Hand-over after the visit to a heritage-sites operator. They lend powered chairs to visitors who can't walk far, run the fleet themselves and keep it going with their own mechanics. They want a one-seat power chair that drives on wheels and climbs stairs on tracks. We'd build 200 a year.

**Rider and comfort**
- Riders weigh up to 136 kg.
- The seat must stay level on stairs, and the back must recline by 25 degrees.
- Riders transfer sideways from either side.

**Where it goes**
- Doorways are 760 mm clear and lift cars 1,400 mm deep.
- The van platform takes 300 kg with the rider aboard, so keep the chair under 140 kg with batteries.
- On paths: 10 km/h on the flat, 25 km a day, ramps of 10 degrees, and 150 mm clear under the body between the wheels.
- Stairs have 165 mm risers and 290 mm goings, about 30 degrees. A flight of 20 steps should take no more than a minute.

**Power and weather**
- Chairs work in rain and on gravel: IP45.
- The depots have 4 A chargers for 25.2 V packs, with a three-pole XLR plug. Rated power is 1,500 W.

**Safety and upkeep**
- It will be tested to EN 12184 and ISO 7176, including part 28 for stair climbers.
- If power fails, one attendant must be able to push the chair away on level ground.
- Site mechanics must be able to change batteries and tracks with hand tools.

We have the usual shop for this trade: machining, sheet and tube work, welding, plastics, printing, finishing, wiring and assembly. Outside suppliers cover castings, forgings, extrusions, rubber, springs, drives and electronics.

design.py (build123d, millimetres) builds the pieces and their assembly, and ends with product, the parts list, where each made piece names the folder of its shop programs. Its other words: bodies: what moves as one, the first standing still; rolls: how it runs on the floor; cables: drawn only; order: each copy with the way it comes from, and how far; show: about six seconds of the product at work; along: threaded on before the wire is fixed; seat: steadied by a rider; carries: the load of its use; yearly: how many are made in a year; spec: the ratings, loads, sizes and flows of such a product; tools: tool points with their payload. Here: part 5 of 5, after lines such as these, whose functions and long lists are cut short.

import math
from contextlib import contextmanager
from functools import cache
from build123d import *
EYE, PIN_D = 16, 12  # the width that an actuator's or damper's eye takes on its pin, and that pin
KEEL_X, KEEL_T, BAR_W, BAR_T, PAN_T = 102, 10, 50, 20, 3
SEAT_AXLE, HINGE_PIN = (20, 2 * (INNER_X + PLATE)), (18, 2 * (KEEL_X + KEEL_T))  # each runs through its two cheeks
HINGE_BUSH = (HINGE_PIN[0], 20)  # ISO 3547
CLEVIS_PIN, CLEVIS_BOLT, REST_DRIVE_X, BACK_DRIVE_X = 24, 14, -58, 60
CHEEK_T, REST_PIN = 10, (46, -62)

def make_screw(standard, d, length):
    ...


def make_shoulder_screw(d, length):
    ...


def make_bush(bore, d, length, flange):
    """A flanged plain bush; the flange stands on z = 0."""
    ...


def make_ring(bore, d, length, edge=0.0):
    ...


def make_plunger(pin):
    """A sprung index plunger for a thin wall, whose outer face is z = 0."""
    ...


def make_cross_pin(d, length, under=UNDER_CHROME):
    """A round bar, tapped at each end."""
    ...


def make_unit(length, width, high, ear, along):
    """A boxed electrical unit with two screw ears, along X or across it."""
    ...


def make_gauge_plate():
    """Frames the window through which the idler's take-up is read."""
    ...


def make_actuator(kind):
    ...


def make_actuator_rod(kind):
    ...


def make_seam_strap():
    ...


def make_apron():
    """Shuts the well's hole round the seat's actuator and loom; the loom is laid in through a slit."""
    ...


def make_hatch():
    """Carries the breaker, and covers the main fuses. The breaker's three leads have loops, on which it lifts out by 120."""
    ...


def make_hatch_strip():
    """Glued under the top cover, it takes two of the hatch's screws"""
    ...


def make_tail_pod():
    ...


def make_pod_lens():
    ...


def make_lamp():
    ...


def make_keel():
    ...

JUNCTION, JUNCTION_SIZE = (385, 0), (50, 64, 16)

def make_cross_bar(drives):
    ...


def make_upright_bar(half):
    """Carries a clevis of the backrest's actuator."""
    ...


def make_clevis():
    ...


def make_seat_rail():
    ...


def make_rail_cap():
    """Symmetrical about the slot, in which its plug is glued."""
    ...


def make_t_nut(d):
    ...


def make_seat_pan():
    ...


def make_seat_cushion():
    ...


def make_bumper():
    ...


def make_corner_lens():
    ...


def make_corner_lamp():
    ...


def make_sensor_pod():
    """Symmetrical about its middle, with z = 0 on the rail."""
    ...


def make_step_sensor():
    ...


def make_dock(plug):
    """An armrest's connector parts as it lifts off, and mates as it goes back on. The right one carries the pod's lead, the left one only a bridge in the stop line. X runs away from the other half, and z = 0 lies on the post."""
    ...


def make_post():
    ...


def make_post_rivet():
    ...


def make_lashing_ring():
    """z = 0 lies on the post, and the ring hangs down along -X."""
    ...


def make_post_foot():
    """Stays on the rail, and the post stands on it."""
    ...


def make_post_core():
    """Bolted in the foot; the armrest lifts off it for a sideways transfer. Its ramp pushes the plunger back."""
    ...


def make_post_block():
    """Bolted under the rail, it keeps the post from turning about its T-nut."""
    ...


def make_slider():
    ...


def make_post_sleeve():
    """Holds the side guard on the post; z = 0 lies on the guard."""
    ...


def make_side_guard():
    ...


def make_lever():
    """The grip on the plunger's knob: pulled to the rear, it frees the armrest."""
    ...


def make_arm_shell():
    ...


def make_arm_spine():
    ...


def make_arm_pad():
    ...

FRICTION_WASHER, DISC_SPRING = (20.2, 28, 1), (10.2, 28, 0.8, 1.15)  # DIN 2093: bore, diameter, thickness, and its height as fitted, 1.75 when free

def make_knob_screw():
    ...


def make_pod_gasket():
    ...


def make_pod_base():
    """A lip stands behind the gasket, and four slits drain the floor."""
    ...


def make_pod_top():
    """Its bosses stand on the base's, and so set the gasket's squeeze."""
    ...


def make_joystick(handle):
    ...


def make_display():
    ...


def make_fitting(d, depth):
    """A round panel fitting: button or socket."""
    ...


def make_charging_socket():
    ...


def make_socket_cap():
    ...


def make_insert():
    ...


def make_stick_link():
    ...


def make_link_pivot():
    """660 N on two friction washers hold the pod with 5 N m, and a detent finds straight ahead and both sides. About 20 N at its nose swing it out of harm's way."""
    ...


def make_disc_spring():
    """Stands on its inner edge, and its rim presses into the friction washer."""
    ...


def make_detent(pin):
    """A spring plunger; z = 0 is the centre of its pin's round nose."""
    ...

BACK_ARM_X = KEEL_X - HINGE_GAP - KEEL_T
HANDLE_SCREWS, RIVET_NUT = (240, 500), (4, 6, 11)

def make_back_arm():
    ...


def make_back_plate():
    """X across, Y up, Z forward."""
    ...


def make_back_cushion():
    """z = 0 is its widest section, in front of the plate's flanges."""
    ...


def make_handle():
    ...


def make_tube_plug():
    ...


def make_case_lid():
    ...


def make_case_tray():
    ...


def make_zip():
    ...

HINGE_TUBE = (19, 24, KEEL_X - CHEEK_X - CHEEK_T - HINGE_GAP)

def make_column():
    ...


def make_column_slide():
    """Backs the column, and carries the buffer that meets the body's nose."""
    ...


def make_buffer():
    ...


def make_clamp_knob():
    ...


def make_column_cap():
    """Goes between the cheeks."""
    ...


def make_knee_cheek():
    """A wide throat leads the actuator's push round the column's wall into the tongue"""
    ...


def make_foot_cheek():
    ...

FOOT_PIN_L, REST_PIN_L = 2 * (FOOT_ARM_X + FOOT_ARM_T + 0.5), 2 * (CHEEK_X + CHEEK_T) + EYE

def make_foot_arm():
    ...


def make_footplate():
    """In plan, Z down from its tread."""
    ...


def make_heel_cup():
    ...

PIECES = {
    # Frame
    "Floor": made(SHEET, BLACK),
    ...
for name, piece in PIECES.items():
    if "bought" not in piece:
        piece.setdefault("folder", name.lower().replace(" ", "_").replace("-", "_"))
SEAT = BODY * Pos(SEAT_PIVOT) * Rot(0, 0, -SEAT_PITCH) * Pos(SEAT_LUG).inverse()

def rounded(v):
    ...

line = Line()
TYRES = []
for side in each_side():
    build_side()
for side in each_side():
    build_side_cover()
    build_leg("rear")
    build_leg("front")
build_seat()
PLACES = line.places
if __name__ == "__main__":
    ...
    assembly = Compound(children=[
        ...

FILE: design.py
        *[at * make_seam_strap() for at in PLACES["Seam strap"]],  # Seam strap
        *[at * make_apron() for at in PLACES["Apron"]],  # Apron
        *[at * make_hatch() for at in PLACES["Hatch"]],  # Hatch
        *[at * make_hatch_strip() for at in PLACES["Hatch strip"]],  # Hatch strip
        *[at * make_gauge_plate() for at in PLACES["Gauge plate"]],  # Gauge plate
        *[at * make_tail_pod(1) for at in PLACES["Left tail pod"]],  # Left tail pod
        *[at * make_tail_pod(-1) for at in PLACES["Right tail pod"]],  # Right tail pod
        *[at * make_pod_lens(1) for at in PLACES["Left tail lens"]],  # Left tail lens
        *[at * make_pod_lens(-1) for at in PLACES["Right tail lens"]],  # Right tail lens
        *[at * make_lamp() for at in PLACES["Tail lamp"]],  # Tail lamp
        *[at * make_actuator("Seat") for at in PLACES["Seat actuator"]],  # Seat actuator
        *[at * make_actuator_rod("Seat") for at in PLACES["Seat actuator rod"]],  # Seat actuator rod
        *[at * make_keel() for at in PLACES["Keel"]],  # Keel
        *[at * make_bush(20, 23, KEEL_T, 1.8) for at in PLACES["Seat bush"]],  # Seat bush
        *[at * make_cross_pin(*SEAT_AXLE) for at in PLACES["Seat axle"]],  # Seat axle
        *[at * make_cross_bar(()) for at in PLACES["Front cross bar"]],  # Front cross bar
        *[at * make_cross_bar((0, REST_DRIVE_X)) for at in PLACES["Rear cross bar"]],  # Rear cross bar
        *[at * make_upright_bar(KEEL_X) for at in PLACES["Seat tail bar"]],  # Seat tail bar
        *[at * make_clevis() for at in PLACES["Clevis"]],  # Clevis
        *[at * make_seat_rail(1) for at in PLACES["Left seat rail"]],  # Left seat rail
        *[at * make_seat_rail(-1) for at in PLACES["Right seat rail"]],  # Right seat rail
        *[at * make_rail_cap() for at in PLACES["Rail cap"]],  # Rail cap
        *[at * make_t_nut(5) for at in PLACES["T-nut M5"]],  # T-nut M5
        *[at * make_t_nut(8) for at in PLACES["T-nut M8"]],  # T-nut M8
        *[at * make_seat_pan() for at in PLACES["Seat pan"]],  # Seat pan
        *[at * make_unit(*JUNCTION_SIZE, 38, False) for at in PLACES["Seat junction box"]],  # Seat junction box
        *[at * make_seat_cushion() for at in PLACES["Seat cushion"]],  # Seat cushion
        *[at * make_bumper() for at in PLACES["Bumper"]],  # Bumper
        *[at * make_corner_lens(1) for at in PLACES["Left corner lens"]],  # Left corner lens
        *[at * make_corner_lens(-1) for at in PLACES["Right corner lens"]],  # Right corner lens
        *[at * make_corner_lamp() for at in PLACES["Corner lamp"]],  # Corner lamp
        *[at * make_sensor_pod() for at in PLACES["Sensor pod"]],  # Sensor pod
        *[at * make_step_sensor() for at in PLACES["Step sensor"]],  # Step sensor
        *[at * make_post() for at in PLACES["Arm post"]],  # Arm post
        *[at * make_post_foot() for at in PLACES["Post foot"]],  # Post foot
        *[at * make_lashing_ring() for at in PLACES["Lashing ring"]],  # Lashing ring
        *[at * make_post_rivet() for at in PLACES["Post rivet"]],  # Post rivet
        *[at * make_post_core() for at in PLACES["Post core"]],  # Post core
        *[at * make_post_block() for at in PLACES["Post block"]],  # Post block
        *[at * make_slider() for at in PLACES["Arm slider"]],  # Arm slider
        *[at * make_post_sleeve(1) for at in PLACES["Left post sleeve"]],  # Left post sleeve

        *[at * make_post_sleeve(-1) for at in PLACES["Right post sleeve"]],  # Right post sleeve
        *[at * make_side_guard() for at in PLACES["Side guard"]],  # Side guard
        *[at * make_lever() for at in PLACES["Release lever"]],  # Release lever
        *[at * make_plunger(False) for at in PLACES["Plunger"]],  # Plunger
        *[at * make_plunger(True) for at in PLACES["Plunger pin"]],  # Plunger pin
        *[at * make_dock(False) for at in PLACES["Armrest socket"]],  # Armrest socket
        *[at * make_dock(True) for at in PLACES["Armrest plug"]],  # Armrest plug
        *[at * make_arm_shell() for at in PLACES["Arm shell"]],  # Arm shell
        *[at * make_arm_spine() for at in PLACES["Arm spine"]],  # Arm spine
        *[at * make_arm_pad() for at in PLACES["Arm pad"]],  # Arm pad
        *[at * make_stick_link() for at in PLACES["Stick link"]],  # Stick link
        *[at * make_link_pivot() for at in PLACES["Link pivot"]],  # Link pivot
        *[at * make_ring(*FRICTION_WASHER) for at in PLACES["Friction washer"]],  # Friction washer
        *[at * make_disc_spring() for at in PLACES["Disc spring"]],  # Disc spring
        *[at * make_detent(False) for at in PLACES["Detent"]],  # Detent
        *[at * make_detent(True) for at in PLACES["Detent pin"]],  # Detent pin
        *[at * make_pod_base() for at in PLACES["Pod base"]],  # Pod base
        *[at * make_pod_top() for at in PLACES["Pod top"]],  # Pod top
        *[at * make_pod_gasket() for at in PLACES["Pod gasket"]],  # Pod gasket
        *[at * make_joystick(False) for at in PLACES["Joystick"]],  # Joystick
        *[at * make_joystick(True) for at in PLACES["Joystick handle"]],  # Joystick handle
        *[at * make_display() for at in PLACES["Display"]],  # Display
        *[at * make_fitting(12, 14) for at in PLACES["Stop button"]],  # Stop button
        *[at * make_charging_socket() for at in PLACES["Charging socket"]],  # Charging socket
        *[at * make_socket_cap() for at in PLACES["Socket cap"]],  # Socket cap
        *[at * make_knob_screw() for at in PLACES["Knob screw"]],  # Knob screw
        *[at * make_fitting(12, 8) for at in PLACES["Pod socket"]],  # Pod socket
        *[at * make_ring(12, 16, 3) for at in PLACES["Panel nut M12"]],  # Panel nut M12
        *[at * make_ring(22, 27, 3) for at in PLACES["Panel nut M22"]],  # Panel nut M22
        *[at * make_ring(32, 38, 3) for at in PLACES["Panel nut M32"]],  # Panel nut M32
        *[at * make_insert() for at in PLACES["Insert"]],  # Insert
        *[at * make_actuator("Back") for at in PLACES["Back actuator"]],  # Back actuator
        *[at * make_actuator_rod("Back") for at in PLACES["Back actuator rod"]],  # Back actuator rod
        *[at * make_cross_pin(*HINGE_PIN) for at in PLACES["Hinge pin"]],  # Hinge pin
        *[at * make_bush(*HINGE_BUSH, CHEEK_T, 0.9) for at in PLACES["Hinge bush"]],  # Hinge bush
        *[at * make_back_arm() for at in PLACES["Back arm"]],  # Back arm
        *[at * make_upright_bar(BACK_ARM_X) for at in PLACES["Back bar"]],  # Back bar
        *[at * make_back_plate() for at in PLACES["Back plate"]],  # Back plate
        *[at * make_back_cushion() for at in PLACES["Back cushion"]],  # Back cushion
        *[at * make_handle() for at in PLACES["Handle"]],  # Handle
        *[at * make_ring(*RIVET_NUT) for at in PLACES["Rivet nut"]],  # Rivet nut
        *[at * make_tube_plug() for at in PLACES["Tube plug"]],  # Tube plug
        *[at * make_case_tray() for at in PLACES["Case tray"]],  # Case tray
        *[at * make_case_lid() for at in PLACES["Case lid"]],  # Case lid
        *[at * make_zip() for at in PLACES["Zip"]],  # Zip
        *[at * make_actuator("Legrest") for at in PLACES["Legrest actuator"]],  # Legrest actuator
        *[at * make_actuator_rod("Legrest") for at in PLACES["Legrest actuator rod"]],  # Legrest actuator rod
        *[at * make_column() for at in PLACES["Column"]],  # Column
        *[at * make_column_slide() for at in PLACES["Column slide"]],  # Column slide
        *[at * make_buffer() for at in PLACES["Buffer"]],  # Buffer
        *[at * make_clamp_knob() for at in PLACES["Clamp knob"]],  # Clamp knob
        *[at * make_column_cap() for at in PLACES["Column cap"]],  # Column cap
        *[at * make_knee_cheek() for at in PLACES["Knee cheek"]],  # Knee cheek
        *[at * make_foot_cheek() for at in PLACES["Foot cheek"]],  # Foot cheek
        *[at * make_cross_pin(PIN_D, REST_PIN_L) for at in PLACES["Legrest pin"]],  # Legrest pin
        *[at * make_cross_pin(16, FOOT_PIN_L) for at in PLACES["Foot pin"]],  # Foot pin
        *[at * make_ring(*HINGE_TUBE) for at in PLACES["Hinge tube"]],  # Hinge tube
        *[at * make_foot_arm() for at in PLACES["Foot arm"]],  # Foot arm
        *[at * make_footplate(1) for at in PLACES["Left footplate"]],  # Left footplate
        *[at * make_footplate(-1) for at in PLACES["Right footplate"]],  # Right footplate
        *[at * make_heel_cup(1) for at in PLACES["Left heel cup"]],  # Left heel cup
        *[at * make_heel_cup(-1) for at in PLACES["Right heel cup"]],  # Right heel cup
        *[at * make_screw("ISO10642", 4, 25) for at in PLACES["Countersunk screw M4x25"]],  # Countersunk screw M4x25
        *[at * make_screw("ISO10642", 5, 16) for at in PLACES["Countersunk screw M5x16"]],  # Countersunk screw M5x16
        *[at * make_screw("ISO10642", 5, 25) for at in PLACES["Countersunk screw M5x25"]],  # Countersunk screw M5x25
        *[at * make_screw("ISO10642", 6, 20) for at in PLACES["Countersunk screw M6x20"]],  # Countersunk screw M6x20
        *[at * make_screw("ISO10642", 6, 25) for at in PLACES["Countersunk screw M6x25"]],  # Countersunk screw M6x25
        *[at * make_screw("ISO10642", 6, 30) for at in PLACES["Countersunk screw M6x30"]],  # Countersunk screw M6x30
        *[at * make_screw("ISO10642", 8, 16) for at in PLACES["Countersunk screw M8x16"]],  # Countersunk screw M8x16
        *[at * make_screw("ISO10642", 8, 25) for at in PLACES["Countersunk screw M8x25"]],  # Countersunk screw M8x25
        *[at * make_screw("ISO10642", 8, 30) for at in PLACES["Countersunk screw M8x30"]],  # Countersunk screw M8x30
        *[at * make_screw("ISO10642", 8, 35) for at in PLACES["Countersunk screw M8x35"]],  # Countersunk screw M8x35
        *[at * make_screw("ISO4026", 6, 12) for at in PLACES["Set screw M6x12"]],  # Set screw M6x12
        *[at * make_screw("ISO4762", 4, 12) for at in PLACES["Cap screw M4x12"]],  # Cap screw M4x12
        *[at * make_screw("ISO4762", 4, 20) for at in PLACES["Cap screw M4x20"]],  # Cap screw M4x20
        *[at * make_screw("ISO4762", 5, 16) for at in PLACES["Cap screw M5x16"]],  # Cap screw M5x16
        *[at * make_screw("ISO4762", 5, 25) for at in PLACES["Cap screw M5x25"]],  # Cap screw M5x25
        *[at * make_screw("ISO4762", 5, 40) for at in PLACES["Cap screw M5x40"]],  # Cap screw M5x40
        *[at * make_screw("ISO4762", 5, 90) for at in PLACES["Cap screw M5x90"]],  # Cap screw M5x90
        *[at * make_screw("ISO4762", 6, 16) for at in PLACES["Cap screw M6x16"]],  # Cap screw M6x16
        *[at * make_screw("ISO4762", 6, 40) for at in PLACES["Cap screw M6x40"]],  # Cap screw M6x40
        *[at * make_screw("ISO4762", 6, 60) for at in PLACES["Cap screw M6x60"]],  # Cap screw M6x60
        *[at * make_screw("ISO4762", 8, 8) for at in PLACES["Cap screw M8x8"]],  # Cap screw M8x8
        *[at * make_shoulder_screw(12, 30) for at in PLACES["Shoulder screw 12x30"]],  # Shoulder screw 12x30
        *[at * make_shoulder_screw(12, 100) for at in PLACES["Shoulder screw 12x100"]],  # Shoulder screw 12x100
        *[at * make_shoulder_screw(20, 25) for at in PLACES["Shoulder screw 20x25"]],  # Shoulder screw 20x25
        *[at * make_screw("ISO7380", 3, 6) for at in PLACES["Button screw M3x6"]],  # Button screw M3x6
        *[at * make_screw("ISO7380", 4, 8) for at in PLACES["Button screw M4x8"]],  # Button screw M4x8
        *[at * make_screw("ISO7380", 4, 12) for at in PLACES["Button screw M4x12"]],  # Button screw M4x12
        *[at * make_screw("ISO7380", 5, 12) for at in PLACES["Button screw M5x12"]],  # Button screw M5x12
        *[at * make_screw("ISO7380", 5, 20) for at in PLACES["Button screw M5x20"]],  # Button screw M5x20
        *[at * make_screw("ISO7380", 6, 10) for at in PLACES["Button screw M6x10"]],  # Button screw M6x10
        *[at * make_screw("ISO7380", 6, 12) for at in PLACES["Button screw M6x12"]],  # Button screw M6x12
        *[at * make_screw("ISO7380", 6, 30) for at in PLACES["Button screw M6x30"]],  # Button screw M6x30
        *[at * make_screw("ISO7380", 8, 12) for at in PLACES["Button screw M8x12"]],  # Button screw M8x12
        *[at * make_screw("ISO7380", 8, 25) for at in PLACES["Button screw M8x25"]],  # Button screw M8x25
        *[at * make_screw("ISO7380", 8, 30) for at in PLACES["Button screw M8x30"]],  # Button screw M8x30
        *[at * make_screw("ISO7380", 8, 35) for at in PLACES["Button screw M8x35"]],  # Button screw M8x35
        *[at * make_screw("ISO7380", 8, 40) for at in PLACES["Button screw M8x40"]],  # Button screw M8x40
        *[at * make_screw("TAPPING", 2.9, 9.5) for at in PLACES["Tapping screw 2.9x9.5"]],  # Tapping screw 2.9x9.5
        *[at * make_screw("TAPPING", 2.9, 13) for at in PLACES["Tapping screw 2.9x13"]],  # Tapping screw 2.9x13
        *[at * make_screw("TAPPING", 2.9, 19) for at in PLACES["Tapping screw 2.9x19"]],  # Tapping screw 2.9x19
        *[at * make_screw("TAPPING", 3.5, 13) for at in PLACES["Tapping screw 3.5x13"]],  # Tapping screw 3.5x13
        *[at * make_screw("TAPPING", 4.2, 13) for at in PLACES["Tapping screw 4.2x13"]],  # Tapping screw 4.2x13
        *[at * make_screw("TAPPING", 4.2, 16) for at in PLACES["Tapping screw 4.2x16"]],  # Tapping screw 4.2x16
        *[at * make_screw("TAPPING", 4.2, 22) for at in PLACES["Tapping screw 4.2x22"]],  # Tapping screw 4.2x22
        *[at * make_screw("TAPPING", 4.2, 25) for at in PLACES["Tapping screw 4.2x25"]],  # Tapping screw 4.2x25
    ])

LEGS = lambda rear, front: {f"{side} {leg} leg": angle for side in ("left", "right") for leg, angle in (("rear", rear), ("front", front))}
SITTER = rounded((SEAT * Pos(240, 70)).position)

product = {
    "name": "Wheel-and-track stair-climbing power chair",
    "yearly": 200,
    "pieces": PIECES,
    "bodies": line.bodies,
    **{key: value for key, value in line.words.items() if key != "cables"},
    # Rails. Pack: two 7S batteries, 25.2 V, each protected at 80 A and at 125 A for 30 s, in 16 mm2 to the 150 A breaker, whose rocker lies in the hatch. The peak is 202 A for 20 s: hubs 172, actuators 29, logic 1.
    # Drive: the same after the 200 A contactor, in 25 mm2 to the fuse block under the hatch. From it: each wheel driver (80 A fuse, 10 mm2), each track motor (30 A, 4 mm2) and the power board (40 A, 6 mm2).
    # Braking: the chopper hangs on the drive rail (40 A tap, 6 mm2), and holds it at 30.5 V when the packs are full or cut off. The controller measures both rails, and slows the chair from 29.6 V.
    # Standby: from the contactor's 10 A fused tap, in 1.5 mm2 to the power board. Logic: 24 V 1 A from it, through a self-resetting fuse and the on/off latch; controller and pod each make their 5 V 2 A and 3.3 V 0.3 A.
    # Switching on: the controller finds the auxiliary contact open and the drive rail dead, or else shows a welded contactor and doesn't drive. It then charges the rail through 15 ohm, and closes the contactor within 3 V.
    # Charging: 4 A, from the pod's socket through blocking diodes to the standby rail, so that the line is dead without a charger.
    # Hub motors (20 A, 43 A peak), their brakes, release switches and Hall sensors: the two wheel drivers; a lead of 3 x 2.5 mm2 and nine fine cores runs through each hollow leg shaft.
    # Track motors (17 A, 30 A peak), with their drivers and brakes: the fuse block, and CAN and the stop line from the controller.
    # Leg actuators (6 A) and the seat's actuator (5 A): a plug each on the power board, with CAN, behind a 7.5 A self-resetting fuse; the box holds no fuse to change.
    # Leg encoders, the wheel drivers' logic and stop inputs, and the front lidar: one bus lead a side from the power board, with 24 V, CAN and the stop line.
    # Rear lidar and tail lamps: plugs on the controller board, behind a self-resetting fuse of their own. It also holds the inertial unit and switches the coil and each side's lamps; the link cable brings it 24 V and CAN.
    # Backrest (4 A) and legrest (5 A) actuators, step sensors, corner lamps and the pod: the seat's junction box, on one loom behind a 10 A self-resetting fuse, that passes the seat's axle with a loop. The pod's lead docks at the right armrest's foot; the stop line also runs through the left one's dock, whose plug bridges it.
    # Joystick, display with its keys, charging socket and stop button: the pod board, whose sounder is the horn and gives the warnings. The stop button, or lifting either armrest off, opens the stop line: the contactor drops,
    # the controller reads it and halts the actuators, and wheel and track drivers brake into the chopper and close their brakes. Without power all brakes close, and each hub's lever lifts its own.
    # Each cable has both poles: the heavy ones are flat twin, drawn by their thickness. Leads pass closed holes before their crimped contacts go into the plug's housing.
    # Both boards are varnished and lie in the sealed box; all else in the body is a sealed unit, and the floor drains. Cable ties, and the sealed plugs in the wheels' and lamps' leads, are left out
    "cables": line.words["cables"],
    "rolls": {"along": [0, -1, 0], "wheels": TYRES},
    "tools": [{"on": "Seat cushion-1", "at": SITTER, "payload_kg": 136}],
    "carries": [{"on": ["Seat pan-1"], "newtons": 1335}],
    "order": line.steps,  # each metric screw without a lock nut goes in with medium threadlocker
    "show": [
        {"move": {"roll": 400}, "seconds": 1.2},
        {"move": {**LEGS(82, -71), "seat": 14, "legrest": -25}, "seconds": 2},
        {"move": {"left sprocket": 360, "right sprocket": 360, "backrest": -20}, "seconds": 1.3, "steady": True},
        {"move": {**LEGS(0, 0), "seat": 0, "legrest": 0, "backrest": 0}, "seconds": 2}],
    "spec": {"grams": 124000, "volts": 25.2, "watts": 1500, "ip": 45},
}
